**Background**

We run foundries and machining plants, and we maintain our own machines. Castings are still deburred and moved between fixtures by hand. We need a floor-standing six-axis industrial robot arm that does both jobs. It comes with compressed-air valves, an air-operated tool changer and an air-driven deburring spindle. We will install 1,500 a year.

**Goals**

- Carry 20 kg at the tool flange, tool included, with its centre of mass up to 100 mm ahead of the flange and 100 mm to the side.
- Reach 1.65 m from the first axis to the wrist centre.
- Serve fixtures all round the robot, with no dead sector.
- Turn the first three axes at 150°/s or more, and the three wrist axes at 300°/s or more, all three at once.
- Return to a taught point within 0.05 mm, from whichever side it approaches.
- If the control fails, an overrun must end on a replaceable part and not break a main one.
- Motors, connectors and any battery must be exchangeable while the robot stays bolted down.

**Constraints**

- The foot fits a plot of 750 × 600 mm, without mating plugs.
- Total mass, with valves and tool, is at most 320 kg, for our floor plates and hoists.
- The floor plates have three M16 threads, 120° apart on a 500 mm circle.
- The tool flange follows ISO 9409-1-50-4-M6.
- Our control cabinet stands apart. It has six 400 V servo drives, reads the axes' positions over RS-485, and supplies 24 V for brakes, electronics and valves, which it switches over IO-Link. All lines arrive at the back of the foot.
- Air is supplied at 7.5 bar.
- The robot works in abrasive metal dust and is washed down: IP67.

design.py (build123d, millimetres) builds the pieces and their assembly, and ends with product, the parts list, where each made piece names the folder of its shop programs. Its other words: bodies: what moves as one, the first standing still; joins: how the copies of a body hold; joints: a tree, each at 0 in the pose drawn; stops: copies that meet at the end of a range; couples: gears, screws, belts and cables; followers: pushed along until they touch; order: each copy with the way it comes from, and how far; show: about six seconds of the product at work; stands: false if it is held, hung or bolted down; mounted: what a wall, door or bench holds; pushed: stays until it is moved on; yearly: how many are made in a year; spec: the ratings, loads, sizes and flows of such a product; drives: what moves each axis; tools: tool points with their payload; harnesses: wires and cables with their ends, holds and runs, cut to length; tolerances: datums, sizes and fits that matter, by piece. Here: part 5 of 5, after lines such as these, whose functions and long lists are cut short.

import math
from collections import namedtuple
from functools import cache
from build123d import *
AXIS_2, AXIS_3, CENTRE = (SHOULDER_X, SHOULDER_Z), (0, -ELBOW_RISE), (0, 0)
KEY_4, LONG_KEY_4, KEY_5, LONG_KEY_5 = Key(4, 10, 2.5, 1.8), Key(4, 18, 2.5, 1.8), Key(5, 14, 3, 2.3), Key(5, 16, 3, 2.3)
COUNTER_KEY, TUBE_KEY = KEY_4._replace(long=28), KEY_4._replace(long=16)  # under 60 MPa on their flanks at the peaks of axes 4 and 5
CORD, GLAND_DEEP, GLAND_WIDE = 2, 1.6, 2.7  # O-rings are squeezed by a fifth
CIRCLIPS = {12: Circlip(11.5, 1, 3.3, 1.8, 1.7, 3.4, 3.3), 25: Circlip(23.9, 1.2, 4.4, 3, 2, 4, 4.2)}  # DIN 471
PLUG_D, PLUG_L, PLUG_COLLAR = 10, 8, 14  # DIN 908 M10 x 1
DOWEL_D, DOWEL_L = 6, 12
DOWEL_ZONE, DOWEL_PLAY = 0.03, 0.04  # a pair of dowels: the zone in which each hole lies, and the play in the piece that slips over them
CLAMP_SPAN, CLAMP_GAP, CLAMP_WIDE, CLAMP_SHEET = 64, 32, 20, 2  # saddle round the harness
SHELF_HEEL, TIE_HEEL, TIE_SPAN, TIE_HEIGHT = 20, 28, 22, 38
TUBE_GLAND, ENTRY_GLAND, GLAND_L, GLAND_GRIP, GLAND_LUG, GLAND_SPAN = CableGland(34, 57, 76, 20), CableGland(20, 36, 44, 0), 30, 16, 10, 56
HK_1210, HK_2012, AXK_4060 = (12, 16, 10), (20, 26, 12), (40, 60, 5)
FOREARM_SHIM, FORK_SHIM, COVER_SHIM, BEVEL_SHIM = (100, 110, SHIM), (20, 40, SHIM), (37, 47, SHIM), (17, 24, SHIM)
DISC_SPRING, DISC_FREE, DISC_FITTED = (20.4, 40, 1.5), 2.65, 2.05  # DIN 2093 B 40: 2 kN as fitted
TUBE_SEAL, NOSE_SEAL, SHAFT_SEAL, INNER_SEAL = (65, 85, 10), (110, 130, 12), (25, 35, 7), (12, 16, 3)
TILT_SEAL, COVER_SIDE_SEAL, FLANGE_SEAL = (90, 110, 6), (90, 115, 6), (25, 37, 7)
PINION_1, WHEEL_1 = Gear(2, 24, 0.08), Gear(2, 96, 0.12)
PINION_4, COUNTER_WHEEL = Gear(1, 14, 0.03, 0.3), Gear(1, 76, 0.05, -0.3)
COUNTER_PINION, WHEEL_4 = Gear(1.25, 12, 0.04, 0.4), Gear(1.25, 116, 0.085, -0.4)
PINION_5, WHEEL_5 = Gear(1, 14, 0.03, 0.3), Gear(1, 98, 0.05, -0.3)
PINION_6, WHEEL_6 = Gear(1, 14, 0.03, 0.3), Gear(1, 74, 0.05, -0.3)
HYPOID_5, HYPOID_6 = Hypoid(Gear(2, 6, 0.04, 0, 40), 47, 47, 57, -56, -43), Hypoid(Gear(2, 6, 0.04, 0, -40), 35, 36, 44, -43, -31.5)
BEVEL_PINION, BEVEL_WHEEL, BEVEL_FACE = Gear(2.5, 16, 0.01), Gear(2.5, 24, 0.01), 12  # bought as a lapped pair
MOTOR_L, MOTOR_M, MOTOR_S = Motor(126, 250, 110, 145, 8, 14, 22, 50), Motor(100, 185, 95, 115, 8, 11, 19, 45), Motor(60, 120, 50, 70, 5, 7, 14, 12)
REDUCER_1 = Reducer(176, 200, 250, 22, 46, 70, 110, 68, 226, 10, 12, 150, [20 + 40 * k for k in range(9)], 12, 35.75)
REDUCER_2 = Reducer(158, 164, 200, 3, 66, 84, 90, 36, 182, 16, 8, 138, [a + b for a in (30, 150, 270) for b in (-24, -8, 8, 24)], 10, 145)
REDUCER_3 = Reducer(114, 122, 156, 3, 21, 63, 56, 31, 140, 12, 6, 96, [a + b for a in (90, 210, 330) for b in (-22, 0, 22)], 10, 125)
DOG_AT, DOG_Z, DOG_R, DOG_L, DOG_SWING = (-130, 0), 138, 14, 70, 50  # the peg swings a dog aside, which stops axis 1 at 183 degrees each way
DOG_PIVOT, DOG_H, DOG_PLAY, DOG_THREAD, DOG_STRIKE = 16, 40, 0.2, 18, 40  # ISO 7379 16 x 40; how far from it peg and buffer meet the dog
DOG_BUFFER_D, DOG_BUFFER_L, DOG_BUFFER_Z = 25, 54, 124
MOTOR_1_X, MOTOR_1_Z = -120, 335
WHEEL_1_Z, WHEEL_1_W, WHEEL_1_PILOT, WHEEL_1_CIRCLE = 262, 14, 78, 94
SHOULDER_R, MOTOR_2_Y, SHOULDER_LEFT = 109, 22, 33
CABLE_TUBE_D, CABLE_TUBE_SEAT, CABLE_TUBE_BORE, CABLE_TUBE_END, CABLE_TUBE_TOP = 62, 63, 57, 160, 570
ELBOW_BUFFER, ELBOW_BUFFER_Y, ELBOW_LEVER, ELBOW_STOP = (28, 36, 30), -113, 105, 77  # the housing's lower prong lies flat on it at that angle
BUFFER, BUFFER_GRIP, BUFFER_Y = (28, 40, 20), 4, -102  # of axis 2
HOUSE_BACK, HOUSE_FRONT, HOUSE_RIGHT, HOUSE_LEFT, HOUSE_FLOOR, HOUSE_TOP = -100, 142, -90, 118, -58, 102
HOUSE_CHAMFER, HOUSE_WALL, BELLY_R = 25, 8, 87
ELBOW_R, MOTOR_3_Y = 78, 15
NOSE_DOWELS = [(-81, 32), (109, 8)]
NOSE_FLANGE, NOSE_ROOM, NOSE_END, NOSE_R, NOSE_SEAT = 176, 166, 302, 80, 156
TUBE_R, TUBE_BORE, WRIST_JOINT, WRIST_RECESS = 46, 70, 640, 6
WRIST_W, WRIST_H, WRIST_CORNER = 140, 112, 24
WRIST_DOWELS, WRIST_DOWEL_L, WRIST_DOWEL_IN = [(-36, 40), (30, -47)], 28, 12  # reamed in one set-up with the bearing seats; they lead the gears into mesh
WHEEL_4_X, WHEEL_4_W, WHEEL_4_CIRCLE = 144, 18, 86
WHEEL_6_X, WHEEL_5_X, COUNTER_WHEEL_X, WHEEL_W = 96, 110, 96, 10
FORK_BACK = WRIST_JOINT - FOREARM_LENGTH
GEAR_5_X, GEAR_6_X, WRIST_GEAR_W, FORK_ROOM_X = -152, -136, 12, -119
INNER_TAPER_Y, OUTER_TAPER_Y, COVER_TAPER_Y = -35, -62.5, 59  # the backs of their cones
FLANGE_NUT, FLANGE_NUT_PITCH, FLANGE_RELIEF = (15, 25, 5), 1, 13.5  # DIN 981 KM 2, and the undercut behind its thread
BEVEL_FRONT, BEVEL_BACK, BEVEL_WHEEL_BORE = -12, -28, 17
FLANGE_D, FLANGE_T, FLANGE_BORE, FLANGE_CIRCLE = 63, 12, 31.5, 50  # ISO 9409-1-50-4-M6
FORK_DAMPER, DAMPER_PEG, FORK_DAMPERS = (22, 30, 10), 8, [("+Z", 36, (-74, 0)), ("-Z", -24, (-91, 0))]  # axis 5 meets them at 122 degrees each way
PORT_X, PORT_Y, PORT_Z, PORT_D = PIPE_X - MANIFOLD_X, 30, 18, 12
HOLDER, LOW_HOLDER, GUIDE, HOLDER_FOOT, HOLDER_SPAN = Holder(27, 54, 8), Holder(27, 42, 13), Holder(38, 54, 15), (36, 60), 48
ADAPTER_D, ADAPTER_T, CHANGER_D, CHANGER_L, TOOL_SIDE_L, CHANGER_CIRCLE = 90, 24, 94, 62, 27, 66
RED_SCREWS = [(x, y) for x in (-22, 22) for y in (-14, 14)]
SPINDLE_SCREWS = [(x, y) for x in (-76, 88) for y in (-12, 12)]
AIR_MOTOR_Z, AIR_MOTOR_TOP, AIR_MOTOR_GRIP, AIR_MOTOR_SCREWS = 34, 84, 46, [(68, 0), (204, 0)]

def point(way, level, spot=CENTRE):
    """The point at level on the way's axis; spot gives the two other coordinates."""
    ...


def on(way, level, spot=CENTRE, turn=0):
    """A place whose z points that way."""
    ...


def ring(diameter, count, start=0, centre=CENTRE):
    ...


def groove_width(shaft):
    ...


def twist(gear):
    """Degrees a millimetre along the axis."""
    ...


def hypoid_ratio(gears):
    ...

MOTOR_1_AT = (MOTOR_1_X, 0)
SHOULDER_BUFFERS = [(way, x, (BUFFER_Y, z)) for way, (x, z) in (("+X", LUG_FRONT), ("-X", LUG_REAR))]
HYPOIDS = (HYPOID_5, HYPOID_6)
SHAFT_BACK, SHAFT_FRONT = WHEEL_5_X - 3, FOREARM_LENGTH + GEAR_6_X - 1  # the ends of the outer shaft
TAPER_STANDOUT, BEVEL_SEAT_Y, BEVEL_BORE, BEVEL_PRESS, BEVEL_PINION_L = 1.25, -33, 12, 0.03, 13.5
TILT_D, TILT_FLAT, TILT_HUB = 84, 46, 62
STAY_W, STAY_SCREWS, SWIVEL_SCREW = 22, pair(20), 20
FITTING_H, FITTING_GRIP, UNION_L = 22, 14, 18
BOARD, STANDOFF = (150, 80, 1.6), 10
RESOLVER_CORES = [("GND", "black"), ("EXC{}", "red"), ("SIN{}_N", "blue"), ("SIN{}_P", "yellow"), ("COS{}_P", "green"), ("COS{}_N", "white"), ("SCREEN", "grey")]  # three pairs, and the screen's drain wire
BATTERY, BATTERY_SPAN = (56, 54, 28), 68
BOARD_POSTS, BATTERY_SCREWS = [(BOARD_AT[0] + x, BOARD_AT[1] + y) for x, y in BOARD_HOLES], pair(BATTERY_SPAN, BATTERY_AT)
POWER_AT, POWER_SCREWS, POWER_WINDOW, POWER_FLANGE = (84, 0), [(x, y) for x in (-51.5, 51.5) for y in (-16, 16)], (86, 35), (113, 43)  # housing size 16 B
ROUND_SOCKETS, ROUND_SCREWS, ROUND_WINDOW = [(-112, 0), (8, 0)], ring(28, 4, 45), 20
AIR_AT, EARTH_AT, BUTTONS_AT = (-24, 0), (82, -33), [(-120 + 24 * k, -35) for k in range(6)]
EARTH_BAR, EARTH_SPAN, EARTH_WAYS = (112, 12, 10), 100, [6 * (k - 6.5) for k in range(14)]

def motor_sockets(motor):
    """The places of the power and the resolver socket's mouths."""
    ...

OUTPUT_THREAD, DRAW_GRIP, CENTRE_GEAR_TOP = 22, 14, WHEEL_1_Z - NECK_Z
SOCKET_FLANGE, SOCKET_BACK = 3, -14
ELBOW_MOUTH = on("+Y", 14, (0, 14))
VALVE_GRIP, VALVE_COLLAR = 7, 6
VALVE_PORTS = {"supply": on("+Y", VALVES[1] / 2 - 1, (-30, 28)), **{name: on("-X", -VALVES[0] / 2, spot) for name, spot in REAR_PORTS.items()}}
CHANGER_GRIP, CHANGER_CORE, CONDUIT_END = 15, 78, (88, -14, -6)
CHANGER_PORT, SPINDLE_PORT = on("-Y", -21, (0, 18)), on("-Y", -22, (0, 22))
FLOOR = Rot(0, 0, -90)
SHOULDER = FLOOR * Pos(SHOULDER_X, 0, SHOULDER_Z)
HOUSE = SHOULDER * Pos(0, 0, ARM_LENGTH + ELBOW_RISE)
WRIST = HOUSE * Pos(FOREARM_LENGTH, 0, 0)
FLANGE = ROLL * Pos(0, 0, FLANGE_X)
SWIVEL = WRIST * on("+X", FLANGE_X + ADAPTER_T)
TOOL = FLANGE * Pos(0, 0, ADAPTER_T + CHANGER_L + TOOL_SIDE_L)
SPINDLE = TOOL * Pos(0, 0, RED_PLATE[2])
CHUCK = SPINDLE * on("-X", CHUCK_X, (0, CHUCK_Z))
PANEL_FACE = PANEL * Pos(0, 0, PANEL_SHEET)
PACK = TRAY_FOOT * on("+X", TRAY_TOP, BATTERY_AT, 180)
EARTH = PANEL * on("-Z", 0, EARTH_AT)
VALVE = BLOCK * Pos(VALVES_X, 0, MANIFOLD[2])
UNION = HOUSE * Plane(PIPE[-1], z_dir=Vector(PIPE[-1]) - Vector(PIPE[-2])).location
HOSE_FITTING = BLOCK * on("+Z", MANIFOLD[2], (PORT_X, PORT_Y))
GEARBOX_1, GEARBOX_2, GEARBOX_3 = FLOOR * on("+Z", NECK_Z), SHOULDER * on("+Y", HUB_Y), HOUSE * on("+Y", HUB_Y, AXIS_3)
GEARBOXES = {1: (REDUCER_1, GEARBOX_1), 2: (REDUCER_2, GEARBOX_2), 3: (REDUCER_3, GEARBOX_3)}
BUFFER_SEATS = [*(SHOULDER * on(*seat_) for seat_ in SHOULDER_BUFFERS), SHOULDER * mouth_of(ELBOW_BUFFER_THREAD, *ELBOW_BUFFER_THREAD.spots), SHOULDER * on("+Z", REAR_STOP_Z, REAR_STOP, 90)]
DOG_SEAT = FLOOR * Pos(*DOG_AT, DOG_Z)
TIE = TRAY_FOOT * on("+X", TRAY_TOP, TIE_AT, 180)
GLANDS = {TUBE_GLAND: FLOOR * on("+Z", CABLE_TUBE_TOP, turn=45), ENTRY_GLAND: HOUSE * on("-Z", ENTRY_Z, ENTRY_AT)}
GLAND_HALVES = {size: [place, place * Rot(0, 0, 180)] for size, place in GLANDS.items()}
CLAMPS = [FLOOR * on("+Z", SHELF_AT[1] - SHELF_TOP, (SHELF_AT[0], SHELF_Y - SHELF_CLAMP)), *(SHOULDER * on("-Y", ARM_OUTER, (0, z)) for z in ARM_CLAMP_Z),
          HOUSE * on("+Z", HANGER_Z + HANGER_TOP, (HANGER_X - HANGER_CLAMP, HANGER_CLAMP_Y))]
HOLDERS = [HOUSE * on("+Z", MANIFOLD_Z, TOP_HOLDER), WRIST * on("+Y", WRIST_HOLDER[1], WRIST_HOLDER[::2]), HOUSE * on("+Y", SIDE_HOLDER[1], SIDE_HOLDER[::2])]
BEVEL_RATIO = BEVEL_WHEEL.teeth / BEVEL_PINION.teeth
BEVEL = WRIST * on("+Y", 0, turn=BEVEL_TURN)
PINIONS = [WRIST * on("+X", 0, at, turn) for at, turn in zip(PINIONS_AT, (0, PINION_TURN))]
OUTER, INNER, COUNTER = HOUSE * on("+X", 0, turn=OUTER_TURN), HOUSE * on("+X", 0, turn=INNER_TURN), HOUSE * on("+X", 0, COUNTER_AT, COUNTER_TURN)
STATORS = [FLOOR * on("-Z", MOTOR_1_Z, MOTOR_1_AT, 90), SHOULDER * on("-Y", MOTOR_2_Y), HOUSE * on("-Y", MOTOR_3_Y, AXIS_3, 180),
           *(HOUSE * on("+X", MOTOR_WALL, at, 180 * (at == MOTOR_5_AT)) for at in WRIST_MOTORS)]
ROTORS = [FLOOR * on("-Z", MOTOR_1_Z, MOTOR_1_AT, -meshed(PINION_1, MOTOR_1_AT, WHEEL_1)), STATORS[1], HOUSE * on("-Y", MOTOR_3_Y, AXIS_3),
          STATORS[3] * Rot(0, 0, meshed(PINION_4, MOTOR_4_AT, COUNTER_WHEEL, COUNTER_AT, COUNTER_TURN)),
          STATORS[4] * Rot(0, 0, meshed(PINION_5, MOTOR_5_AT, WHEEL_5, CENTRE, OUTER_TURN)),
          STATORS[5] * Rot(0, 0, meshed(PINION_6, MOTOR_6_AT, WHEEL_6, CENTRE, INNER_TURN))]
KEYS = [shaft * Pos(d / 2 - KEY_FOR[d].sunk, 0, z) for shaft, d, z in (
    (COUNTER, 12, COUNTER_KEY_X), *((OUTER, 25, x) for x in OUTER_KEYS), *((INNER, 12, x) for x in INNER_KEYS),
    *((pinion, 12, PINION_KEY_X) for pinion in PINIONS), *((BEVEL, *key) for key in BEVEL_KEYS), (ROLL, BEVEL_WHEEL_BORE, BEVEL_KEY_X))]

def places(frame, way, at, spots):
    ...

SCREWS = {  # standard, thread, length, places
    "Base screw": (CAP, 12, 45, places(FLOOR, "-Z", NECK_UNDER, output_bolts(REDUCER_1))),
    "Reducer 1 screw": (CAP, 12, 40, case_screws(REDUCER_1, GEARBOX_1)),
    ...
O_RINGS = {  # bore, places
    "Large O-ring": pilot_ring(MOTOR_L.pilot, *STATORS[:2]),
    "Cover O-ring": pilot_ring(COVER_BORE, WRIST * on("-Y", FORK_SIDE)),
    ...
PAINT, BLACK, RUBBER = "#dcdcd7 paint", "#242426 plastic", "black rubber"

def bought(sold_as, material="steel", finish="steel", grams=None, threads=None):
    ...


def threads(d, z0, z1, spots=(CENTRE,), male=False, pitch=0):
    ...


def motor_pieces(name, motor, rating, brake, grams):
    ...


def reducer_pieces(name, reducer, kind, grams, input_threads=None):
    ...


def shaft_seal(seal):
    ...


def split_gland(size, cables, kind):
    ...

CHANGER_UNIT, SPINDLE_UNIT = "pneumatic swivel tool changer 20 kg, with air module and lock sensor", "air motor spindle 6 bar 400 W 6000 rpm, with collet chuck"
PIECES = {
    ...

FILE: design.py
    **motor_pieces("Elbow motor", MOTOR_M, "1.5 kW, 4.8 Nm at stall, 14 Nm peak, 5000 rpm at most", 8, (3700, 1200, 500, 100)),
    **motor_pieces("Wrist motor", MOTOR_S, "400 W, 1.3 Nm at stall, 3.8 Nm peak, 5000 rpm at most", 2, (1050, 330, 130, 35)),
    **reducer_pieces("Reducer 1", REDUCER_1, "hollow cycloidal reducer 980 Nm", (7400, 10000, 870), threads(6, CENTRE_GEAR_TOP, CENTRE_GEAR_TOP - 12, ring(WHEEL_1_CIRCLE, 6))),
    **reducer_pieces("Reducer 2", REDUCER_2, "cycloidal reducer 1225 Nm", (5300, 9200, 750)),
    **reducer_pieces("Reducer 3", REDUCER_3, "cycloidal reducer 412 Nm", (2000, 3900, 490)),
    **{name: bought(f"case-hardened straight bevel gear, lapped with its mate, module {gear.module}, {gear.teeth} teeth, face {BEVEL_FACE}, bore {bore} H6 with keyway")
       for name, gear, bore in (("Bevel pinion", BEVEL_PINION, BEVEL_BORE), ("Bevel wheel", BEVEL_WHEEL, BEVEL_WHEEL_BORE))},
    "Disc spring": bought("disc spring DIN 2093 B 40, {1} x {0} x {2}, free height {3}".format(*DISC_SPRING, DISC_FREE), "spring steel", "blackened spring steel"),
    "Shaft needle bearing": bought("drawn cup needle bearing HK1210, 12 x 16 x 10"),
    "Pinion needle bearing": bought("drawn cup needle bearing HK2012, 20 x 26 x 12"),
    "Thrust washer": bought("hardened thrust washer AS 1226, 12 x 26 x 1"),
    "Pinion washer": bought("large washer ISO 7094 M8, 9 x 28 x 3"),
    "End washer": bought("large washer ISO 7094 M5, 5.5 x 18 x 2"),
    "Tube seal": shaft_seal(TUBE_SEAL),
    "Forearm seal": shaft_seal(NOSE_SEAL),
    "Tilt seal": shaft_seal(TILT_SEAL),
    "Large tilt seal": shaft_seal(COVER_SIDE_SEAL),
    "Outer shaft seal": shaft_seal(SHAFT_SEAL),
    "Inner shaft seal": shaft_seal(INNER_SEAL),
    "Flange seal": shaft_seal(FLANGE_SEAL),
    "Shoulder seal": bought("axial face seal for 164 mm, nbr", "NBR rubber", RUBBER),
    "Elbow seal": bought("axial face seal for 120 mm, nbr", "NBR rubber", RUBBER),
    "End cap": bought("sealing cap 28 x 4, nbr on steel", "NBR rubber", RUBBER),
    **{name: bought(f"feather key {key.wide} x {key.wide} x {key.long} with round ends, steel C45")
       for name, key in (("Key", KEY_4), ("Countershaft key", COUNTER_KEY), ("Outer shaft key", TUBE_KEY), ("Long key", LONG_KEY_4),
                         ("Crown wheel key", KEY_5), ("Bevel pinion key", KEY_4), ("Flange key", LONG_KEY_5))},
    **{name: bought("steel shim ring {} x {} x {}".format(*size)) for name, size in (("Forearm shim", FOREARM_SHIM), ("Fork shim", FORK_SHIM), ("Cover shim", COVER_SHIM), ("Bevel shim", BEVEL_SHIM))},
    **{name: {"bought": f"ORING {bore}x{CORD}", "material": "NBR rubber"} for name, (bore, _) in O_RINGS.items()},
    "Dog pivot": bought(f"shoulder screw {DOG_PIVOT} x {DOG_H}, M12, ISO 7379, 12.9", finish="blackened steel", threads=threads(12, 0, -DOG_THREAD, male=True)),
    **{f"{size} circlip": bought(f"shaft circlip DIN 471 {d} x {clip.thick}, groove {clip.groove} x {groove_width(d):g}", "spring steel", "blackened spring steel")
       for size, (d, clip) in zip(("Small", "Large"), CIRCLIPS.items())},
    "Flange nut": bought("bearing lock nut DIN 981 KM 2, M15 x 1", threads=threads(FLANGE_NUT[0], 0, FLANGE_NUT[2], pitch=FLANGE_NUT_PITCH)),
    "Dowel": {"bought": f"ISO2338 {DOWEL_D}x{DOWEL_L}"},
    "Wrist dowel": {"bought": f"ISO2338 {DOWEL_D}x{WRIST_DOWEL_L}"},
    "Oil plug": bought("screw plug DIN908 M10x1, steel, hexagon socket 5", finish="zinc steel", threads=threads(PLUG_D, 0, -PLUG_L, male=True, pitch=1)),
    "Wrist damper": bought("push-in rubber buffer {} x {} x {}".format(*FORK_DAMPER), "rubber", "#77787a rubber"),
    **{name: bought("block buffer {} x {} x {} on a steel plate, polyurethane rubber 90 Shore A".format(*size), "rubber", RUBBER, grams)
       for name, size, grams in (("Shoulder buffer", BUFFER, 55), ("Elbow buffer", ELBOW_BUFFER, 60))},
    "Dog buffer": bought(f"round buffer {DOG_BUFFER_D} x {DOG_BUFFER_L}, polyurethane rubber 90 Shore A", "rubber", RUBBER),
    "Tube bush": bought(f"edge protection bush for a {CABLE_TUBE_BORE} mm bore", "nylon", BLACK),
    "Clamp liner": bought(f"slit cable grommet with lips for a {CLAMP_GAP} mm saddle, clamping range 25 to 28, nbr 60 Shore A", "NBR rubber", RUBBER),
    "Tube gland half": split_gland(TUBE_GLAND, 14, f"for a {CABLE_TUBE_D} mm tube"),
    "Entry gland half": split_gland(ENTRY_GLAND, 6, "with flange"),
    "Board post": bought("hexagon standoff M3 x 10, male and female", "brass", "brass", threads=threads(3, 0, -6, male=True) + threads(3, STANDOFF, STANDOFF - 6)),
    "Battery": bought("lithium primary battery pack 7.2 V 8.5 Ah with fuse, diode and leads", "plastic", "#2b4c9b plastic", 130),
    "Power socket": bought("heavy-duty panel connector size 16 B, with gasket, 32 crimp contacts and earth, 500 V 16 A", "aluminium", "grey paint", 210),
    "Round socket": bought("M23 panel connector, 12 contacts, square flange with gasket", "brass", "nickel", 45),
    "Air bulkhead": bought("push-in bulkhead union for 10 mm hose, M16 x 1", "brass", "nickel", 35, threads(16, 0, -20, male=True, pitch=1)),
    "Brake button": bought("sealed panel push button 16 mm, 24 V DC 5 A, momentary, changeover", "stainless steel", "stainless steel", 16, threads(16, 0, -15, male=True, pitch=1)),
    "Earth bar": bought(f"earth terminal bar, {len(EARTH_WAYS)} screw terminals for 0.5 to 6 mm2", "brass", "brass"),
    "Earth nut": {"bought": "ISO4032 M6", "finish": "zinc steel"},
    "Panel nut": bought("panel nut M16 x 1", "brass", "nickel", threads=threads(16, 0, 3, pitch=1)),
    "Valve terminal": bought("terminal of three solenoid valves 24 V 1 W, 8 bar", "aluminium", BLACK, 520),
    "Hose fitting": bought("swivelling push-in elbow M12 x 1.5 for 8 mm hose", "brass", "brass", threads=threads(PORT_D, 0, -7, male=True, pitch=1.5)),
    "Pipe fitting": bought("cutting ring fitting M12 x 1.5 for 10 mm pipe", "stainless steel", "stainless steel", threads=threads(PORT_D, 0, -7, male=True, pitch=1.5)),
    "Pipe union": bought("cutting ring union, 10 mm pipe to 10 mm hose", "stainless steel", "stainless steel"),
    "Conduit holder": bought("system holder for conduit NW 20", "nylon", BLACK, 70),
    "Low conduit holder": bought("low system holder for conduit NW 20", "nylon", BLACK, 55),
    "Pipe clamp half": bought("half of a two-piece clamp for 10 mm pipe", "PP", BLACK, 9),
    "Slide guide": bought("slide guide with trumpet mouths, bore 38", "nylon", BLACK, 55),
    "Changer master": bought(CHANGER_UNIT, "aluminium", "aluminium", 900),
    "Changer swivel": bought(CHANGER_UNIT, "aluminium", "#3a3a3d paint", 600, [threads(5, 0, 0)[0] | {"from": [0, -TILT_FLAT, SWIVEL_SCREW], "to": [0, 6 - TILT_FLAT, SWIVEL_SCREW]}]),
    "Changer tool side": bought(CHANGER_UNIT, "aluminium", "aluminium", 350, threads(5, TOOL_SIDE_L, TOOL_SIDE_L - 12, RED_SCREWS)),
    "Spindle body": bought(SPINDLE_UNIT, "aluminium", "#454547 paint", 2300, threads(5, 0, 10, SPINDLE_SCREWS) + threads(4, AIR_MOTOR_Z, AIR_MOTOR_Z - 12, AIR_MOTOR_SCREWS)),
    "Spindle motor": bought(SPINDLE_UNIT, "aluminium", "aluminium", 1500),
    "Spindle chuck": bought(SPINDLE_UNIT, grams=350),
}


# ======== Order of assembly; each step also says which body its copies move with

def heading(way, frame=FLOOR):
    """A way of a frame as a direction in the product's frame."""
    return [round(v, 6) for v in (frame * on(way, 0)).z_axis.direction]


def where(frame, *xyz):
    return [round(v, 3) for v in (frame * Pos(*xyz)).position]


def every(name, first=1, last=0):
    return [f"{name}-{k}" for k in range(first, (last or len(SCREWS[name][3])) + 1)]


def put(way=None, travel=0, of=FLOOR, **bodies):
    """way: where they come from, in the frame `of`; or a list of (way, travel), from their place outward."""
    bodies = {body: [copies] if isinstance(copies, str) else copies for body, copies in bodies.items()}
    step = {"put": [copy for copies in bodies.values() for copy in copies], "bodies": bodies}
    if isinstance(way, list):
        return step | {"path": [[far * v for v in heading(leg, of)] for leg, far in way]}
    return step | ({"from": heading(way, of), "travel": travel} if way else {})


def group(name, way, travel, *steps):
    return [{"group": name, "steps": list(steps)}, put(way, travel) | {"put": ["@" + name]}]


def put_bearing(way, travel, name, copy, inner, outer):
    return put(way, travel, **{inner: f"{name} inner ring-{copy}", outer: f"{name} outer ring-{copy}"})


def put_motor(name, copy, link, rotor):
    return put(**{link: [f"{name} {part}-{copy}" for part in ("stator", "brake", "resolver")], rotor: f"{name} rotor-{copy}"})


def put_key(place, body, name):
    return put("+X", 4, KEYS[place - 1], **{body: name})


def put_pinion(copy, **body):
    """It winds itself into the crown wheel's teeth."""
    return put("-X", 130, **body) | {"lead": round(360 / twist(HYPOIDS[copy - 1].pinion), 2), "at": where(PINIONS[copy - 1], 0, 0, 0)}


def put_clamp(copy, way, body):
    return [*(put(way, 50, **{body: f"{name}-{copy}"}) for name in ("Clamp liner", "Cable clamp")), put("+Z", 12, CLAMPS[copy - 1], **{body: every("Clamp screw", 2 * copy - 1, 2 * copy)})]


def put_gland(name, size, first_screw, body):
    """Its halves close round the harness."""
    halves = list(enumerate(GLAND_HALVES[size]))
    return [*(put([("+Y", 4), ("+Z", 60)], 0, half, **{body: f"{name}-{k + 1}"}) for k, half in halves), *(put("+Y", 25, half, **{body: f"Gland screw-{first_screw + k}"}) for k, half in halves)]


def put_holder(holder, copy, body):
    return [put("+Z", 70, HOLDERS[copy - 1], **{body: copies}) for copies in (holder, every("Holder screw", 2 * copy - 1, 2 * copy))]


def put_reducer(k, case, carrier, **more):
    return [put(**{case: f"Reducer {k} case-1", carrier: f"Reducer {k} carrier-1"}, **more),
            put("+Z", 60, GEARBOXES[k][1], **{case: f"Case {k} O-ring-1"}), put("-Z", 20, GEARBOXES[k][1], **{carrier: f"Output {k} O-ring-1"})]


def put_geared_motor(k, motor, copy, o_ring, link):
    """The reducer's input gear goes in and comes out on the motor's shaft."""
    rotor = f"rotor_{k}"
    return group(f"motor {k}", "+Y", 260, put_motor(motor, copy, link, rotor), put("-Y", 60, **{link: o_ring}),
                 put("-Y", 60, **{rotor: f"Reducer {k} input-1"}), put("-Y", 130, **{rotor: f"Draw screw-{k - 1}"}))


def put_wrist_motor(copy):
    rotor = f"rotor_{copy + 3}"
    return [*group(f"motor {copy + 3}", "-X", 260, put_motor("Wrist motor", copy, "housing", rotor),
                   put("+X", 30, housing=f"Wrist motor O-ring-{copy}"), put("+X", 30, **{rotor: f"Axis {copy + 3} pinion-1"})),
            put("-X", 200, housing=every("Wrist motor screw", 4 * copy - 3, 4 * copy))]


# Nose and wrist go onto flange sealant, and the gear rooms are filled with oil; neither is drawn
ORDER = [
    put(base="Base-1"),
    put("+Z", 60, dog="Stop dog-1"),
    put("+Z", 70, base="Dog pivot-1"),
    put("+Z", 70, base=every("Dog buffer", 1, 2)),
    put("+Y", 20, base="Oil plug-7"),
    *group("frame", "+Z", 60,
           put(frame="Frame-1"),
           put("-Z", 410, frame="Cable tube-1"),
           *group("reducer 1", "-Z", 130,
                  *put_reducer(1, "frame", "base", input_1="Reducer 1 input-1"),
                  put("+Z", 20, input_1="Axis 1 wheel-1"),
                  put("+Z", 30, input_1=every("Axis 1 wheel screw"))),
           put("-Z", 80, frame=every("Reducer 1 screw")),
           put("-Z", 70, frame="Stop peg-1"),
           put("+X", 60, frame="Peg screw-1")),
    put("-Z", 60, base=every("Base screw")),
    put("-Z", 30, base="Tube seal-1"),
    put("-Z", 60, frame="Tube bush-1"),
    put("-Y", 30, frame="Harness shelf-1"),
    put("-Y", 60, frame=every("Shelf screw")),
    *group("motor 1", "+Z", 100,
           put_motor("Main motor", 1, "frame", "rotor_1"),
           put("-Z", 60, frame="Large O-ring-1"),
           put("-Z", 60, rotor_1="Axis 1 pinion-1"),
           put("-Z", 40, rotor_1="Pinion washer-1"),
           put("-Z", 50, rotor_1="Pinion screw-1")),
    put("+Z", 280, frame=every("Motor screw", 1, 4)),
    *group("reducer 2", "-Y", 60, *put_reducer(2, "frame", "lower_arm")),
    put("-Y", 90, frame=every("Reducer 2 screw")),
    *put_geared_motor(2, "Main motor", 2, "Large O-ring-2", "frame"),
    put("+Y", 280, frame=every("Motor screw", 5, 8)),
    put("-Y", 20, frame="Shoulder seal-1"),
    put("-X", 20, frame="Oil plug-1"),
    put("+Y", 20, frame=every("Oil plug", 2, 3)),
    put("-Y", 40, lower_arm="Lower arm-1"),
    put("-Y", 100, lower_arm=every("Shoulder hub screw")),
    *[put(way, 60, lower_arm=f"{name}-{k}") for k, (way, _, _) in enumerate(SHOULDER_BUFFERS, 1) for name in ("Shoulder buffer", "Buffer screw")],
    *[put("+Z", 60, place, lower_arm=copy) for k, place in enumerate(BUFFER_SEATS[2:], 1) for copy in (f"Elbow buffer-{k}", f"Buffer screw-{k + 2}")],
    put("+X", 20, lower_arm="Arm plate-1"),
    put("+X", 20, lower_arm=every("Arm plate screw")),
    *group("elbow", "+Y", 40,
           put(housing="Arm housing-1"),
           *group("reducer 3", "-Y", 80, *put_reducer(3, "housing", "lower_arm")),
           put("-Y", 50, housing=every("Reducer 3 screw")),
           *put_geared_motor(3, "Elbow motor", 1, "Elbow motor O-ring-1", "housing"),
           put("+Y", 210, housing=every("Motor screw", 9, 12)),
           put("-Y", 20, housing="Elbow seal-1"),
           put("-Z", 20, housing=["Oil plug-4", "Oil plug-9"]),
           put("-X", 30, housing=["Zero mark screw-1", "Oil plug-8"])),

    put("-Y", 100, lower_arm=every("Elbow hub screw")),
    put("+X", 20, housing=every("Dowel", 1, 2)),
    *group("forearm", "+X", 80,
           put(housing="Nose-1"),
           put_bearing("-X", 60, "Forearm bearing", 1, "forearm", "housing"),
           put_bearing("+X", 40, "Forearm bearing", 2, "forearm", "housing"),
           put("+X", 20, housing="Forearm seal-1"),
           put_bearing("-X", 40, "Countershaft bearing", 2, "countershaft", "housing"),
           *group("forearm tube", "+X", 150, put(forearm="Forearm-1"), put("-X", 140, forearm="Seal sleeve-1"), put("-X", 130, forearm="Forearm shim-1")),
           put("-X", 50, forearm="Axis 4 wheel-1"),
           put("-X", 50, forearm=every("Axis 4 wheel screw")),
           put("-X", 40, forearm="Outer shaft seal-1"),
           *group("outer shaft", "+X", 550,
                  put(outer_shaft="Outer shaft-1"),
                  *[put(way, 20, outer_shaft=f"{name}-{k}") for k, way in ((1, "-X"), (2, "+X")) for name in ("Inner shaft seal", "Shaft needle bearing")]),
           put("+X", 50, forearm="Outer shaft seal-2"),
           put_bearing("+X", 40, "Shaft bearing", 2, "outer_shaft", "forearm"),
           put("+X", 30, outer_shaft="Shaft spacer-2"),
           put_key(3, "outer_shaft", "Outer shaft key-2"),
           put("+X", 20, outer_shaft="Outer shaft gear-1"),
           put("+X", 10, outer_shaft="Large circlip-2"),
           put_bearing("-X", 50, "Shaft bearing", 1, "outer_shaft", "forearm"),
           put("-X", 50, outer_shaft="Shaft spacer-1"),
           put_key(2, "outer_shaft", "Outer shaft key-1"),
           put("-X", 40, outer_shaft="Axis 5 wheel-1"),
           put("-X", 10, outer_shaft="Large circlip-1"),
           *group("countershaft", "-X", 90,
                  put(countershaft="Countershaft-1"),
                  put_key(1, "countershaft", "Countershaft key-1"),
                  put("-X", 60, countershaft="Intermediate wheel-1"),
                  put_bearing("-X", 20, "Countershaft bearing", 1, "countershaft", "housing")),
           *group("inner shaft", "+X", 580,
                  put(inner_shaft="Inner shaft-1"),
                  put("+X", 20, inner_shaft="Thrust washer-2"),
                  put_key(5, "inner_shaft", "Key-2"),
                  put("+X", 20, inner_shaft="Inner shaft gear-1"),
                  put("+X", 10, inner_shaft="Small circlip-2")),
           put("-X", 20, inner_shaft="Thrust washer-1"),
           put_key(4, "inner_shaft", "Key-1"),
           put("-X", 20, inner_shaft="Axis 6 wheel-1"),
           put("-X", 10, inner_shaft="Small circlip-1")),
    put("+X", 60, housing=every("Nose screw") + ["Oil plug-5"]),
    *put_wrist_motor(1), *put_wrist_motor(2), *put_wrist_motor(3),
    put("+X", 20, forearm=every("Wrist dowel", 1, 2)),
    *group("wrist", "+X", 50,
           put(forearm="Wrist fork-1"),
           put("+Y", 150, forearm="Fork shim-1"),  # sets the spring's force
           put("+Y", 150, forearm="Disc spring-1"),  # keeps the bearings of axis 5 preloaded as the fork warms
           put("+Y", 100, forearm="Tilt seal-1"),
           *group("tilt housing", "+Y", 150,  # pressed together on the bench; its outer cup slides into the fork
                  put(tilt="Tilt housing-1"),
                  put("-Y", 40, tilt="Tilt seal sleeve-1"),
                  put("+Y", 40, tilt="Tilt seal sleeve-2"),
                  *group("bevel shaft", "+Y", 135,
                         put(bevel_shaft="Bevel shaft-1"),
                         put_key(9, "bevel_shaft", "Bevel pinion key-1"),
                         put("+Y", 20, bevel_shaft="Bevel pinion-1"),
                         put_bearing("-Y", 50, "Bevel shaft bearing", 1, "bevel_shaft", "tilt"),
                         put("-Y", 40, bevel_shaft="Bevel shim-1"),  # sets the preload between this bearing and the thrust bearing
                         put_key(8, "bevel_shaft", "Crown wheel key-1")),
                  put_bearing("-Y", 40, "Thrust bearing", 1, "bevel_shaft", "tilt"),
                  put("-Y", 40, bevel_shaft="Axis 6 crown wheel-1"),
                  put_bearing("-Y", 20, "Bevel shaft bearing", 2, "bevel_shaft", "forearm")),
           put("+Y", 50, forearm="Large tilt seal-1"),
           put("+Y", 100, flange="Bevel wheel-1"),
           *group("flange shaft", "+X", 120,  # a sleeve through the rear bearing's seat backs the wheel
                  put(flange="Flange shaft-1"),
                  put("-X", 100, tilt="Flange seal-1"),
                  put_bearing("-X", 90, "Front flange bearing", 1, "flange", "tilt"),
                  put("-X", 40, flange="Bevel shim-2"),  # sets the bevel gears' backlash
                  put_key(10, "flange", "Flange key-1")),
           put_bearing([("-X", 21.5), ("+Z", 90)], 0, "Rear flange bearing", 1, "flange", "tilt"),
           put([("-X", 16), ("+Z", 90)], flange="Flange nut-1"),  # set by the friction torque and locked with sealant, with the tilt housing swung upright for the socket
           put([("-X", 11), ("+Z", 90)], tilt="End cap-1"),
           put("+Y", 40, tilt="Crown shim-1"),  # sets the distance between the crown wheels, and so the backlash of the one for axis 6
           put("+Y", 40, tilt="Axis 5 crown wheel-1"),
           put("+Y", 40, tilt=every("Crown wheel screw")),
           put_bearing("+Y", 30, "Tilt bearing", 1, "tilt", "forearm"),
           *group("wrist cover", "+Y", 30,
                  put(forearm="Wrist cover-1"),
                  put("-Y", 30, forearm=["Cover shim-1", "Cover O-ring-1"])),  # the shim sets the backlash of the axis 5 crown wheel
           put("+Y", 30, forearm=every("Wrist cover screw") + ["Oil plug-11"]),
           put("-X", 110, forearm=every("Pinion needle bearing", 1, 2)),
           put_pinion(1, pinion_5="Pinion shaft-1"),
           put_pinion(2, pinion_6="Long pinion shaft-1"),
           put_bearing("-X", 60, "Pinion bearing", 1, "pinion_5", "forearm"),
           put_bearing("-X", 60, "Pinion bearing", 2, "pinion_6", "forearm"),
           put("-X", 50, forearm=every("Bearing retainer", 1, 2)),
           put("-X", 50, forearm=every("Retainer screw")),
           put("-X", 50, pinion_5="Pinion spacer-1", pinion_6="Pinion spacer-2"),
           put_key(6, "pinion_5", "Long key-1"),
           put_key(7, "pinion_6", "Long key-2"),
           put("-X", 40, pinion_5="Offset gear-1", pinion_6="Offset gear-2"),
           put("-X", 10, pinion_5="End washer-1", pinion_6="End washer-2"),
           put("-X", 20, pinion_5="End screw-1", pinion_6="End screw-2"),
           put("+Z", 60, forearm="Wrist damper-1", tilt=["Oil plug-6", "Zero mark screw-2"]),
           put("-Z", 60, forearm=["Wrist damper-2", "Oil plug-10"])),
    put([("-X", 45), ("-Y", 60)], forearm=every("Wrist screw", 1, 2)),
    put([("-X", 45), ("+Y", 60)], forearm=every("Wrist screw", 3, 4)),
    put("+X", 30, housing="Harness hanger-1"),
    put("+X", 30, housing=every("Hanger screw")),
    put("+Z", 60, housing="Valve carrier-1"),
    put("+Z", 30, housing=every("Carrier screw")),
    put("+Z", 30, housing="Manifold-1"),
    put("+Z", 60, housing=every("Manifold screw") + ["Hose fitting-1", "Valve terminal-1"]),
    put("+Z", 60, housing=every("Valve screw")),
    put("+Y", 20, housing="Pipe fitting-1"),
    *group("air pipe", "+Y", 20, put(housing="Air pipe-1"), put("-X", 20, housing="Pipe clamp half-1"), put("+X", 20, housing="Pipe clamp half-2")),
    put("+X", 40, housing=every("Pipe clamp screw")),
    put("+Z", 16, UNION, housing="Pipe union-1"),
    *group("connector plate", "-X", 180,  # wired outside the base, on the harness's tail; the tail goes back into its bow as the plate goes in
           put(base="Connector plate-1"),
           put("-X", 40, base=["Power socket-1", "Round socket-1", "Round socket-2", "Air bulkhead-1", *every("Earth stud"), *every("Brake button", 1, 6)]),
           put("-X", 40, base="Button guard-1"),
           put("-X", 40, base=every("Power socket screw") + every("Round socket screw") + every("Button guard screw")),
           put("+X", 40, base=[*every("Panel nut", 1, 7), "Earth bar-1"]),
           put("+X", 40, base=[*every("Earth nut", 1, 2), "Connector gasket-1"]),
           put("+X", 40, base="Board tray-1"),
           put("+X", 20, base=every("Tray screw")),
           put("+Z", 10, base=every("Board post", 1, len(BOARD_POSTS))),
           put("+X", 130, base="Battery-1"),
           put("+Z", 20, base=["Measurement board-1", "Tie bracket-1"]),
           put("+Z", 40, base=every("Board screw") + every("Battery screw") + every("Tie bracket screw"))),
    put("-X", 20, base=every("Connector plate screw")),
    *put_gland("Tube gland half", TUBE_GLAND, 1, "frame"),
    *group("entry gland", [("-Z", 1), ("+Y", 12), ("-X", 70)], 0, *put_gland("Entry gland half", ENTRY_GLAND, 3, "housing")),
    put("-Z", 40, housing=every("Gland foot screw")),
    *put_clamp(1, "+Z", "frame"), *put_clamp(2, "-Y", "lower_arm"), *put_clamp(3, "-Y", "lower_arm"), *put_clamp(4, [("+Z", 15), ("-X", 60)], "housing"),
    put("-Y", 30, lower_arm="Cable guard-1"),
    put("-Y", 30, lower_arm=every("Guard screw")),
    put("-X", 40, housing="Motor cover gasket-1"),
    put("-X", 40, housing="Motor cover-1"),
    put("-X", 40, housing=every("Motor cover screw")),
    put("-Z", 20, base="Bottom gasket-1"),
    put("-Z", 20, base="Bottom plate-1"),
    put("-Z", 20, base=every("Bottom plate screw")),
    put("+X", 20, flange="Dowel-3"),
    put("+X", 20, flange="Flange adapter-1"),
    put("+X", 40, flange=every("Flange screw")),
    put("+X", 20, flange=["Changer master-1", "Changer tool side-1"], tilt="Changer swivel-1"),
    put("+X", 110, flange=every("Changer screw")),
    put("-Z", 30, tilt="Rotation stop-1"),
    put("-Z", 30, tilt=every("Rotation stop screw")),
    put("+X", 20, flange="Tool plate-1"),
    put("+X", 40, flange=every("Tool plate screw")),
    put("+X", 20, flange=["Spindle body-1", "Spindle motor-1"], chuck="Spindle chuck-1"),
    put("-X", 35, flange=every("Spindle screw")),
    put("+X", 70, flange=every("Air motor screw")),
    *put_holder("Conduit holder-1", 1, "housing"), *put_holder("Low conduit holder-1", 2, "forearm"), *put_holder("Slide guide-1", 3, "housing"),
]


def order_of(steps):
    return [step | {"steps": order_of(step["steps"])} if "group" in step else {key: value for key, value in step.items() if key != "bodies"} for step in steps]


def bodies_of(steps):
    bodies = {}
    for step in steps:
        for body, copies in (bodies_of(step["steps"]) if "group" in step else step["bodies"]).items():
            bodies.setdefault(body, []).extend(copies)
    return bodies


# Dowels, lip seals and the end cap are sold over size and drawn at their nominal size; the two hub seals are stretched on, not pressed
PRESSED = [
    *zip(every("Dowel", 1, 3), 2 * ["Arm housing-1"] + ["Flange shaft-1"]),
    ("Cable tube-1", "Frame-1"), ("Tube bush-1", "Cable tube-1"), ("Tube seal-1", "Base-1"), ("Shoulder seal-1", "Reducer 2 case-1"), ("Elbow seal-1", "Reducer 3 case-1"),
    ("Forearm seal-1", "Nose-1"), ("Outer shaft seal-1", "Axis 4 wheel-1"), ("Outer shaft seal-2", "Forearm-1"), ("Tilt seal-1", "Wrist fork-1"), ("Large tilt seal-1", "Wrist fork-1"),
    ("Flange seal-1", "Tilt housing-1"), ("End cap-1", "Tilt housing-1"), ("Tilt bearing inner ring-1", "Axis 5 crown wheel-1"),
    ("Bevel pinion-1", "Bevel shaft-1"), ("Axis 6 crown wheel-1", "Bevel shaft-1"), ("Bevel wheel-1", "Flange shaft-1"),
    ("Intermediate wheel-1", "Countershaft-1"), ("Axis 6 wheel-1", "Inner shaft-1"), ("Inner shaft gear-1", "Inner shaft-1"),
    *[(f"Axis {k + 3} pinion-1", f"Wrist motor rotor-{k}") for k in (1, 2, 3)],
    *[(f"{piece}-{k}", seat_) for k in (1, 2) for piece, seat_ in (("Dog buffer", "Base-1"), ("Wrist damper", "Wrist fork-1"), ("Pinion needle bearing", "Wrist fork-1"),
                                                                   ("Shaft needle bearing", "Outer shaft-1"), ("Inner shaft seal", "Outer shaft-1"), ("Wrist dowel", "Forearm-1"),
                                                                   ("Bevel shaft bearing inner ring", "Bevel shaft-1"), ("Forearm bearing outer ring", "Nose-1"), ("Tilt seal sleeve", "Tilt housing-1"))],
]
CLAMPED = [(half, "Cable tube-1") for half in every("Tube gland half", 1, 2)]
SPRUNG_ON = [*zip(every("Small circlip", 1, 2), 2 * ["Inner shaft-1"]), *zip(every("Large circlip", 1, 2), 2 * ["Outer shaft-1"])]
CRIMPED = [("Air pipe-1", "Pipe fitting-1"), ("Air pipe-1", "Pipe union-1")]  # a nut drives a cutting ring into the pipe


# ======== Tolerances

def dowelled(x, inward, on_face, spots):
    """The joint face at x and its two dowel holes are the datums; the holes are reamed in one set-up with the bearing seats."""
    holes = [point("+X", x + inward * DOWEL_D / 2, spot) for spot in spots]
    return {"datums": [point("+X", x, on_face), *holes], "features": [{"at": at, "size": "H7", "position": DOWEL_ZONE} for at in holes]}


NOSE_RIM, WRIST_RIM = (HOUSE_RIGHT + HOUSE_WALL / 2, 0), (0, WRIST_H / 2 - 10)
TOLERANCES = {"Arm housing": dowelled(HOUSE_FRONT, -1, NOSE_RIM, NOSE_DOWELS), "Nose": dowelled(HOUSE_FRONT, 1, NOSE_RIM, NOSE_DOWELS),
              "Forearm": dowelled(WRIST_JOINT, -1, WRIST_RIM, WRIST_DOWELS), "Wrist fork": dowelled(FORK_BACK, 1, WRIST_RIM, WRIST_DOWELS),
              "Outer shaft": {"features": [{"at": [0, 0, z], "size": "H6"} for z in (SHAFT_BACK + HK_1210[2] / 2, SHAFT_FRONT - HK_1210[2] / 2)]}}


# ======== Motion

def hinge(name, fixed, moves, place, travel=None):
    return {"name": name, "type": "hinge", "on": fixed, "moves": moves, "at": where(place, 0, 0, 0), "axis": heading("+Z", place)} | ({"range": travel} if travel else {})


def shaft(body, fixed, place):
    return hinge(body, fixed, body, place)


def couple(follows, drive, ratio, *between, **more):
    return {"follows": follows, "drive": drive, "ratio": ratio, "between": list(between), **more}


def step_up(wheel, pinion):
    return -wheel.teeth / pinion.teeth


def drive(joint, motor, copy, rated, peak, speed, **more):
    return {"joint": joint, "by": [f"{motor} stator-{copy}", f"{motor} rotor-{copy}"], "rated": rated, "peak": peak, "speed": speed, "brake": True, **more}


def pose(*degrees, spindle, seconds):
    return {"move": {f"axis {k}": angle for k, angle in enumerate(degrees, 1)} | {"spindle": spindle}, "seconds": seconds}


# ======== Wiring
# The cabinet, which is left out, supplies and fuses everything through the connector plate; its two-channel stop circuit cuts the drives and drops the brakes.
#   400 V, three phases, from six drives: power socket to motors 1 and 2 (8.9 A), 3 (3.9 A) and 4 to 6 (1.2 A), up to three times that at peak
#   The drives guard the windings by their current; the motors' thermistors are not wired
#   Earth: power socket to a bar on the plate, which is screwed to the base, and from the bar by a core of its cable to each motor and so to the link that carries it
#   Screens: a motor cable's lies on the motor's frame, all round in the EMC glands, and by its drain wire on the earth bar; a resolver cable's goes through the board's posts to the tray
#   24 V 4 A for the brakes: each has a button, which passes on the cabinet's RELEASE at rest and gives 24 V when pressed
#   The motor cables lose jacket and screen under the tube's gland, and cross axis 1 as loose fine-stranded cores, to the brake buttons, the earth bar and the power socket
#   The 0.46 m on that axis twist by 390 degrees a metre each way at most: those cores bear 1070, and the thin signal cables beside them 410
#   24 V 0.3 A and RS-485: signal socket to the measurement board, which excites and reads the six resolvers; 7.2 V from the battery keeps their turn counts
#   24 V 0.2 A: user socket to the valve terminal, which switches its valves and reads the changer's lock sensor over IO-Link
#   Air, 8 l/s at 7.5 bar: bulkhead, hose, pipe, manifold, valves, and through the conduit to the changer's lock and the spindle, which gets 6 bar

MOTOR_AMPS, BRAKE_AMPS = (8.9, 8.9, 3.9, 1.2, 1.2, 1.2), (0.9, 0.9, 0.7, 0.35, 0.35, 0.35)
MOTOR_CABLES = 2 * [(1.5, 11)] + [(0.75, 9.5)] + 3 * [(0.5, 8.5)]  # section, diameter
MOTOR_CORES = [("U{}", "black"), ("V{}", "brown"), ("W{}", "grey"), ("PE", "green-yellow"), ("BRAKE{}", "red"), ("0V", "blue"), ("SCREEN", "white")]
STATOR_NAMES = every("Main motor stator", 1, 2) + ["Elbow motor stator-1"] + every("Wrist motor stator", 1, 3)
BOARD_NAME = "Measurement board-1"
PLATE_OUT = {"after": "Board screw-1"}  # the connector plate is wired before it goes into the base
FEED_PINS = {"+24V BRAKE": 31, "RELEASE": 32}  # of the power socket; 1 to 24 are four for each motor
CONTACTS = [(POWER_AT[0] + 7 * (3.5 - column), POWER_AT[1] + 6 * (row - 1.5)) for column in range(8) for row in range(4)]


def end(copy, by, mouth, **more):
    return {"on": copy, "by": by, "at": where(mouth, 0, 0, 0), "out": heading("+Z", mouth), "row": heading("+X", mouth), **more}


def hold(frame, at, along, **by):
    return {"at": where(frame, *at), "along": heading(along, frame), **by}


def via(frame, *points):
    return [where(frame, *p) for p in points]


def tied(*way):
    return {"via": list(way), "cover": "ties"}


def motor_ends(k):
    """A motor's socket on the board, and its own two plugs."""
    motor, stator = (MOTOR_L, MOTOR_L, MOTOR_M, MOTOR_S, MOTOR_S, MOTOR_S)[k - 1], STATORS[k - 1]
    plugs = ("Micro-Fit 2x4", "Micro-Fit 2x5") if motor == MOTOR_S else ("M23 8", "M12 8")
    more = {"keyed": f"marked for axis {k}, and cut to reach only it"} | ({"exit": heading("+Z" if k == 1 else "+X"), "row": heading("+Y")} if k in (1, 3) else {})
    return {f"board {k}": {"board": BOARD_NAME, "ref": f"J{k}", "keyed": more["keyed"], **PLATE_OUT},
            **{f"{name} {k}": end(STATOR_NAMES[k - 1], plug, stator * mouth, **more) for name, plug, mouth in zip(("motor", "resolver"), plugs, motor_sockets(motor))}}


def cable(kind, d, start, finish, cores, first=0):
    return {"kind": kind, "d": d, "from": start, "to": finish, "cores": [[net, str(first + pin), str(pin), colour, amps] for pin, (net, colour, amps) in enumerate(cores, 1)]}


def motor_cores(k):
    amps = 3 * [MOTOR_AMPS[k - 1]] + [0] + 2 * [BRAKE_AMPS[k - 1]] + [0]
    return [(net.format(k), colour, a) for (net, colour), a in zip(MOTOR_CORES, amps)]


def motor_cables(k):
    section, d = MOTOR_CABLES[k - 1]
    return [cable(f"6x{section} screened torsion robot cable 600 V with drain wire", d, "jackets", f"motor {k}", motor_cores(k), len(MOTOR_CORES) * (k - 1)),
            cable("6x0.1 screened twisted pair torsion robot cable with drain wire", 4.7, f"board {k}", f"resolver {k}",
                  [(net.format(k), colour, 0 if net == "SCREEN" else 0.02) for net, colour in RESOLVER_CORES])]


def bare_cores(k):
    """From the end of a motor cable's jacket."""
    contacts = (f"power.{pin}" for pin in range(4 * k - 3, 4 * k + 1))
    others = {f"BRAKE{k}": f"button {k}.3", "PE": f"earth.{2 * k - 1}", "SCREEN": f"earth.{2 * k}"}
    return [[net, f"jackets.{pin}", others.get(net) or next(contacts), f"{MOTOR_CABLES[k - 1][0]} mm2 flex 600 V {colour}", amps]
            for pin, (net, colour, amps) in enumerate(motor_cores(k), len(MOTOR_CORES) * (k - 1) + 1)]


def button_feeds(k):
    return [[net, f"button {k + 1}.{pin}" if k < 6 else f"power.{FEED_PINS[net]}", f"button {k}.{pin}", f"AWG20 {colour}", sum(BRAKE_AMPS[:k])]
            for pin, net, colour in ((1, "+24V BRAKE", "red"), (2, "RELEASE", "orange"))]


def hose(colour, d, start, finish):
    return {"kind": f"{colour} PU hose {d}x{d - 2}", "d": d, "from": start, "to": finish}


def valve_port(name, by="fitting"):
    return end("Valve terminal-1", by, VALVE * VALVE_PORTS[name] * Pos(0, 0, VALVE_COLLAR))


def panel_end(copy, by, spot, back=SOCKET_BACK, **more):
    return end(copy, by, PANEL_FACE * on("-Z", back, spot, 90), **more)


def earth_end(ways):
    mouths = places(EARTH, "+Z", EARTH_BAR[2], [(x, 0) for x in ways])
    return end("Earth bar-1", "ferrule", EARTH * Pos((ways[0] + ways[-1]) / 2, 0, EARTH_BAR[2]), pins={str(pin): where(mouth, 0, 0, 0) for pin, mouth in enumerate(mouths, 1)})


def wires(start, finish, size, *cores):
    return [[net, f"{start}.{pin}", f"{finish}.{pin}", f"{size} {colour}", amps] for pin, (net, colour, amps) in enumerate(cores, 1)]


HARNESSES = [
    {"name": "Robot", "after": "Pipe union-1",
     "ends": {**{name: plug for k in range(1, 7) for name, plug in motor_ends(k).items()},
              "power": panel_end("Power socket-1", "ferrule", POWER_AT, pins={str(pin): where(PANEL_FACE, *spot, SOCKET_BACK) for pin, spot in enumerate(CONTACTS, 1)}, **PLATE_OUT),
              "earth": earth_end(EARTH_WAYS[:12]) | PLATE_OUT, "jackets": hold(FLOOR, (0, 0, CABLE_TUBE_TOP - 12), "+Z", by="strip", body="frame"),
              **{f"button {k}": panel_end(f"Brake button-{k}", "solder", spot, -26, pitch=4, **PLATE_OUT) for k, spot in enumerate(BUTTONS_AT, 1)},
              "user": panel_end("Round socket-2", "solder", ROUND_SOCKETS[1], pitch=3, **PLATE_OUT), "valves": valve_port("signal", "M8 4"),
              "air": panel_end("Air bulkhead-1", "fitting", AIR_AT, -20, **PLATE_OUT), "pipe": end("Pipe union-1", "fitting", UNION * Pos(0, 0, UNION_L))},
     "holds": {"fork": hold(FLOOR, (-276, 65, 84), "+X"), "fan": hold(FLOOR, (-302, 28, 132), "-Y"), "board": hold(FLOOR, (-277, 25, 124), "+Y"), "motor 2 fork": hold(FLOOR, (68, 80, 585), "-Z"),
               "base": hold(TIE, (-TIE_HEEL - 19, 0, TIE_HEIGHT), "+Y", tie="Tie bracket-1", **PLATE_OUT), "tube": hold(FLOOR, (-26, -40, 410), "-Z", tie="Cable tube-1"),
               **{f"clamp {k}": hold(clamp, (0, 0, CLAMP_GAP / 2), "+Y", by=f"Clamp liner-{k}") for k, clamp in enumerate(CLAMPS, 1)},
               **{name: hold(GLANDS[size], (0, 0, GLAND_L - GLAND_GRIP / 2), "+Z", by=half) for name, size, half in (("gland", TUBE_GLAND, "Tube gland half-1"), ("housing", ENTRY_GLAND, "Entry gland half-1"))}},
     "runs": [["power", 66, "fork"], ["earth", 75, "fork"], ["fork", 80, "fan"], *[["fan", 202 - 26 * k, f"button {k}"] for k in range(1, 7)],
              *[[f"board {k}", length, "board"] for k, length in enumerate((67, 80, 98, 123, 144, 165), 1)],
              {"via": ["fork", 42, "base"], "cover": "braid"}, ["board", 83, "base"], ["user", 130, "base"], ["air", 150, "base"],
              # The bow round the drum pays out when the connector plate is drawn; the stretch up the tube takes the turn of axis 1, in a braid whose top is left loose
              {"via": ["base", 1040, *via(FLOOR, (-150, 30, 62), (-80, -80, 50), (10, -150, 48), (85, -105, 48), (70, -35, 55), (18, -6, 95), (0, 0, 170), (0, 0, 400)), "jackets"], "cover": "braid"},
              ["jackets", 34, "gland"],
              *[["gland", length, *via(FLOOR, (-25, 35, 660), (-85, 80, 640), (x, 88, 520)), plug] for length, x, plug in ((430, -148, "motor 1"), (395, -130, "resolver 1"))],
              {"via": ["gland", 205, *via(FLOOR, (0, 5, 630), (32, 42, 667), (68, 80, 625)), "motor 2 fork"], "cover": "sleeve"},
              ["motor 2 fork", 85, "motor 2"], ["motor 2 fork", 113, "resolver 2"],
              tied("gland", 395, *via(FLOOR, (-6, -12, 640), (-26, -46, 661), (-46, -80, 615), (-32, -66, 510)), "tube"),
              tied("tube", 229, *via(FLOOR, (-16, -66, 345), (12, -122, 308)), "clamp 1"),
              ["clamp 1", 375, *via(FLOOR, (65, -245, 330), (110, -240, 470)), "clamp 2"],
              tied("clamp 2", 415, *via(SHOULDER, (0, -191, 270), (0, -191, 370), (0, -224, 478)), "clamp 3"),
              ["clamp 3", 450, *via(SHOULDER, (20, -245, 630), (120, -200, 665), (170, -110, 668)), "clamp 4"],
              ["clamp 4", 174, *via(HOUSE, (158, 45, -148)), "motor 3"], ["clamp 4", 185, "resolver 3"], ["clamp 4", 205, *via(HOUSE, (160, 70, -190)), "pipe"],
              ["clamp 4", 505, *via(HOUSE, (165, 90, -120), (135, 135, -30), (90, 135, 100), (60, 100, 160)), "valves"],
              tied("clamp 4", 500, *via(HOUSE, (140, 30, -190), (40, 35, -215), (-60, 58, -185)), "housing"),
              ["housing", 128, "motor 4"], ["housing", 128, "resolver 4"],
              ["housing", 162, "motor 5"], ["housing", 172, "resolver 5"], ["housing", 195, *via(HOUSE, (-102, 25, 5)), "motor 6"], ["housing", 175, "resolver 6"]],
     "cables": [*[c for k in range(1, 7) for c in motor_cables(k)], hose("black", 10, "air", "pipe"),
                cable("4x0.25 torsion robot cable", 4.8, "user", "valves", [("USER 24V", "brown", 0.05), ("VALVES 24V", "white", 0.15), ("USER 0V", "blue", 0.2), ("IO-LINK", "black", 0.02)])],
     "wires": [wire for k in range(1, 7) for wire in bare_cores(k) + button_feeds(k)]},
    {"name": "Earth", "after": "Earth nut-1",
     "ends": {"socket": panel_end("Power socket-1", "ferrule", (POWER_AT[0] + 36, -12)),
              "bar": earth_end(EARTH_WAYS[-1:])},
     "runs": [["socket", 42, "bar"]],
     "wires": [["PE", "socket.1", "bar.1", "2.5 mm2 flex green-yellow"]]},
    {"name": "Board link", "after": "Board screw-1",
     "ends": {"socket": panel_end("Round socket-1", "solder", ROUND_SOCKETS[0], pitch=3), "board": {"board": BOARD_NAME, "ref": "J7"}},
     "runs": [{"via": ["socket", 110, "board"], "cover": "twisted"}],
     "wires": wires("socket", "board", "AWG24", ("+24V", "red", 0.3), ("GND", "black", 0.3), ("RS485_A", "white", 0.03), ("RS485_B", "blue", 0.03))},
    {"name": "Battery", "after": "Board screw-1",
     "ends": {"pack": end("Battery-1", "lead", PACK * on("-X", -BATTERY[0] / 2, (0, 20)), pitch=3), "board": {"board": BOARD_NAME, "ref": "J8"}},
     "runs": [["pack", 95, "board"]],
     "wires": wires("pack", "board", "AWG24", ("VBAT", "red", 0.02), ("GND", "black", 0.02))},
    {"name": "Valve supply",
     "ends": {"manifold": end("Hose fitting-1", "fitting", HOSE_FITTING * ELBOW_MOUTH), "valves": valve_port("supply")},
     "runs": [["manifold", 156, "valves"]],
     "cables": [hose("orange", 8, "manifold", "valves")]},
    {"name": "Tool",
     "ends": {"spindle valve": valve_port("work"), "lock valve": valve_port("lock"), "input": valve_port("sensor", "M8 3"),
              "changer": end("Changer swivel-1", "fitting", SWIVEL * Pos(*CONDUIT_END) * on("-Z", 0), pitch=8)},
     "holds": {"elbow": hold(HOLDERS[0] * Pos(0, 0, HOLDER.high / 2) * Rot(0, 15, 0), (0, 0, 0), "+X", by="Conduit holder-1"),
               "wrist": hold(HOLDERS[1], (0, 0, LOW_HOLDER.high / 2), "+X", by="Low conduit holder-1")},
     "runs": [["spindle valve", 119, "elbow"], ["lock valve", 119, "elbow"], ["input", 99, "elbow"],
              # The conduit slides in its guide: the arch is the reserve for axis 4
              {"via": ["elbow", 1260, *via(HOUSE, (-80, 66, 160), (-200, 95, 170), (-275, 160, 112), (-250, 210, 62), (-140, 205, 30), (-20, 178, 4), (100, 170, -4)),
                       *via(HOLDERS[2], *((x, 0, GUIDE.high / 2) for x in (-30, 0, 30))), *via(HOUSE, (270, 168, -4), (380, 145, -4), (523, 110, -8)), "wrist"], "cover": "conduit 20"},
              {"via": ["wrist", 250, *via(WRIST, (-10, 125, -30)), "changer"], "cover": "sleeve"}],
     "cables": [hose("black", 8, "spindle valve", "changer"), hose("orange", 6, "lock valve", "changer"),
                cable("3x0.25 torsion robot cable", 4.5, "input", "changer", [("USER 24V", "brown", 0.02), ("USER 0V", "blue", 0.02), ("LOCKED", "black", 0.01)])]},
    {"name": "Spindle air",
     "ends": {"changer": end("Changer tool side-1", "fitting", TOOL * Pos(0, 0, -TOOL_SIDE_L) * CHANGER_PORT), "spindle": end("Spindle body-1", "fitting", SPINDLE * SPINDLE_PORT)},
     "runs": [["changer", 115, "spindle"]],
     "cables": [hose("black", 6, "changer", "spindle")]},
]

product = {
    "name": "Six-axis industrial robot",
    "yearly": 1500,
    "pieces": PIECES,
    "bodies": bodies_of(ORDER),
    "joins": [[*pair_, how] for how, pairs in (("press", PRESSED), ("clamp", CLAMPED), ("snap", SPRUNG_ON), ("crimp", CRIMPED)) for pair_ in pairs],

    "joints": [  # the axes' ranges are the controller's; axes 1, 2, 3 and 5 meet buffers a few degrees beyond
        hinge("axis 1", "base", "frame", GEARBOX_1, [-180, 180]),
        hinge("axis 2", "frame", "lower_arm", GEARBOX_2, [-95, 155]),
        hinge("axis 3", "lower_arm", "housing", GEARBOX_3, [-180, 75]),
        hinge("axis 4", "housing", "forearm", HOUSE * on("+X", NOSE_END), [-400, 400]),
        hinge("axis 5", "forearm", "tilt", WRIST * on("+Y", 0), [-120, 120]),
        hinge("axis 6", "tilt", "flange", FLANGE, [-400, 400]),
        hinge("spindle", "flange", "chuck", CHUCK),
        hinge("stop dog", "base", "dog", DOG_SEAT, [-DOG_SWING, DOG_SWING]),
        shaft("input_1", "frame", FLOOR * on("+Z", WHEEL_1_Z)),
        shaft("rotor_1", "frame", FLOOR * on("+Z", MOTOR_1_Z, MOTOR_1_AT)),
        shaft("rotor_2", "frame", SHOULDER * on("+Y", MOTOR_2_Y)),
        shaft("rotor_3", "housing", HOUSE * on("+Y", MOTOR_3_Y, AXIS_3)),
        *[shaft(f"rotor_{k}", "housing", ROTORS[k - 1]) for k in (4, 5, 6)],
        shaft("countershaft", "housing", COUNTER * Pos(0, 0, COUNTER_WHEEL_X)),
        shaft("outer_shaft", "forearm", OUTER * Pos(0, 0, WHEEL_4_X)),
        shaft("inner_shaft", "forearm", INNER * Pos(0, 0, WHEEL_5_X)),
        shaft("pinion_5", "forearm", PINIONS[0] * Pos(0, 0, FORK_ROOM_X)),
        shaft("pinion_6", "forearm", PINIONS[1] * Pos(0, 0, FORK_ROOM_X)),
        shaft("bevel_shaft", "tilt", BEVEL * Pos(0, 0, INNER_TAPER_Y)),
    ],
    "stops": [{"joint": "stop dog", "at": hand * DOG_SWING, "between": ["Stop dog-1", f"Dog buffer-{k}"]} for k, hand in ((1, 1), (2, -1))],
    "followers": [{"joint": "stop dog", "between": ["Stop dog-1", "Stop peg-1"], "pushed": True}],
    # Motor 5 also turns with axis 4, and motor 6 with axes 4 and 5; a couple names one driver only
    "couples": [
        couple("input_1", "axis 1", -REDUCER_1.ratio, "Reducer 1 input-1", "Reducer 1 carrier-1", unit=True),
        couple("rotor_1", "input_1", step_up(WHEEL_1, PINION_1), "Axis 1 pinion-1", "Axis 1 wheel-1"),
        couple("rotor_2", "axis 2", REDUCER_2.ratio, "Reducer 2 input-1", "Reducer 2 carrier-1", unit=True),
        couple("rotor_3", "axis 3", -REDUCER_3.ratio, "Reducer 3 input-1", "Reducer 3 carrier-1", unit=True),
        couple("countershaft", "axis 4", step_up(WHEEL_4, COUNTER_PINION), "Countershaft-1", "Axis 4 wheel-1"),
        couple("rotor_4", "countershaft", step_up(COUNTER_WHEEL, PINION_4), "Axis 4 pinion-1", "Intermediate wheel-1"),
        couple("pinion_5", "axis 5", hypoid_ratio(HYPOID_5), "Pinion shaft-1", "Axis 5 crown wheel-1"),
        couple("outer_shaft", "pinion_5", -1, "Outer shaft gear-1", "Offset gear-1"),
        couple("rotor_5", "outer_shaft", step_up(WHEEL_5, PINION_5), "Axis 5 pinion-1", "Axis 5 wheel-1"),
        couple("bevel_shaft", "axis 6", -BEVEL_RATIO, "Bevel pinion-1", "Bevel wheel-1"),
        couple("pinion_6", "bevel_shaft", -hypoid_ratio(HYPOID_6), "Long pinion shaft-1", "Axis 6 crown wheel-1"),
        couple("inner_shaft", "pinion_6", -1, "Inner shaft gear-1", "Offset gear-2"),
        couple("rotor_6", "inner_shaft", step_up(WHEEL_6, PINION_6), "Axis 6 pinion-1", "Axis 6 wheel-1"),
    ],
    "drives": [  # the lower of what the motor gives through its gearing and what that gearing bears; the cabinet limits the current to the peak
        drive("axis 1", "Main motor", 1, 980, 2450, 175),  # 11 Nm x 143 x 0.78 = 1230
        drive("axis 2", "Main motor", 2, 1225, 3060, 175),  # 11 Nm x 145 x 0.8 = 1280
        drive("axis 3", "Elbow motor", 1, 412, 1030, 175),  # 4.8 Nm x 125 x 0.8 = 480
        drive("axis 4", "Wrist motor", 1, 60, 120, 360),  # 1.3 Nm x 52.5 x 0.9 = 61
        drive("axis 5", "Wrist motor", 2, 48, 80, 360) | {"with": "axis 4"},  # 1.3 Nm x 54.8 x 0.74 = 53
        drive("axis 6", "Wrist motor", 3, 30, 50, 500) | {"with": "axis 5"},  # 1.3 Nm x 46.3 x 0.68 = 41; it turns with axis 4 too
        {"joint": "spindle", "by": ["Spindle body-1", "Spindle chuck-1"], "rated": 0.6, "peak": 1.2, "speed": 36000},
    ],
    "tools": [{"on": "Flange shaft-1", "at": where(FLANGE, 0, 0, 0), "payload_kg": 20}],
    "harnesses": HARNESSES,
    "tolerances": TOLERANCES,
    "order": order_of(ORDER),
    "show": [
        pose(-50, 25, 10, 0, -35, 65, spindle=720, seconds=1.5),
        pose(-50, 38, 5, 0, -43, 65, spindle=1440, seconds=0.7),
        pose(0, 22, 28, 0, -50, 65, spindle=2880, seconds=1.2),
        pose(45, 38, 5, 40, -62, 30, spindle=4320, seconds=1.3),
        pose(20, 5, -10, -30, 60, 0, spindle=5040, seconds=1),
        pose(0, 0, 0, 0, 0, 0, spindle=5400, seconds=0.8),
    ],
    "stands": False,
    "mounted": ["Base-1"],
    "spec": {"grams": 284000,
             "mates": [["Flange shaft-1", f"PCD {FLANGE_CIRCLE}"]],
             "flows": [{"of": "air", "bar": 7.5, "in": where(UNION, 0, 0, UNION_L - 2), "out": where(HOSE_FITTING * ELBOW_MOUTH, 0, 0, -2), "bore": 5}]},
}
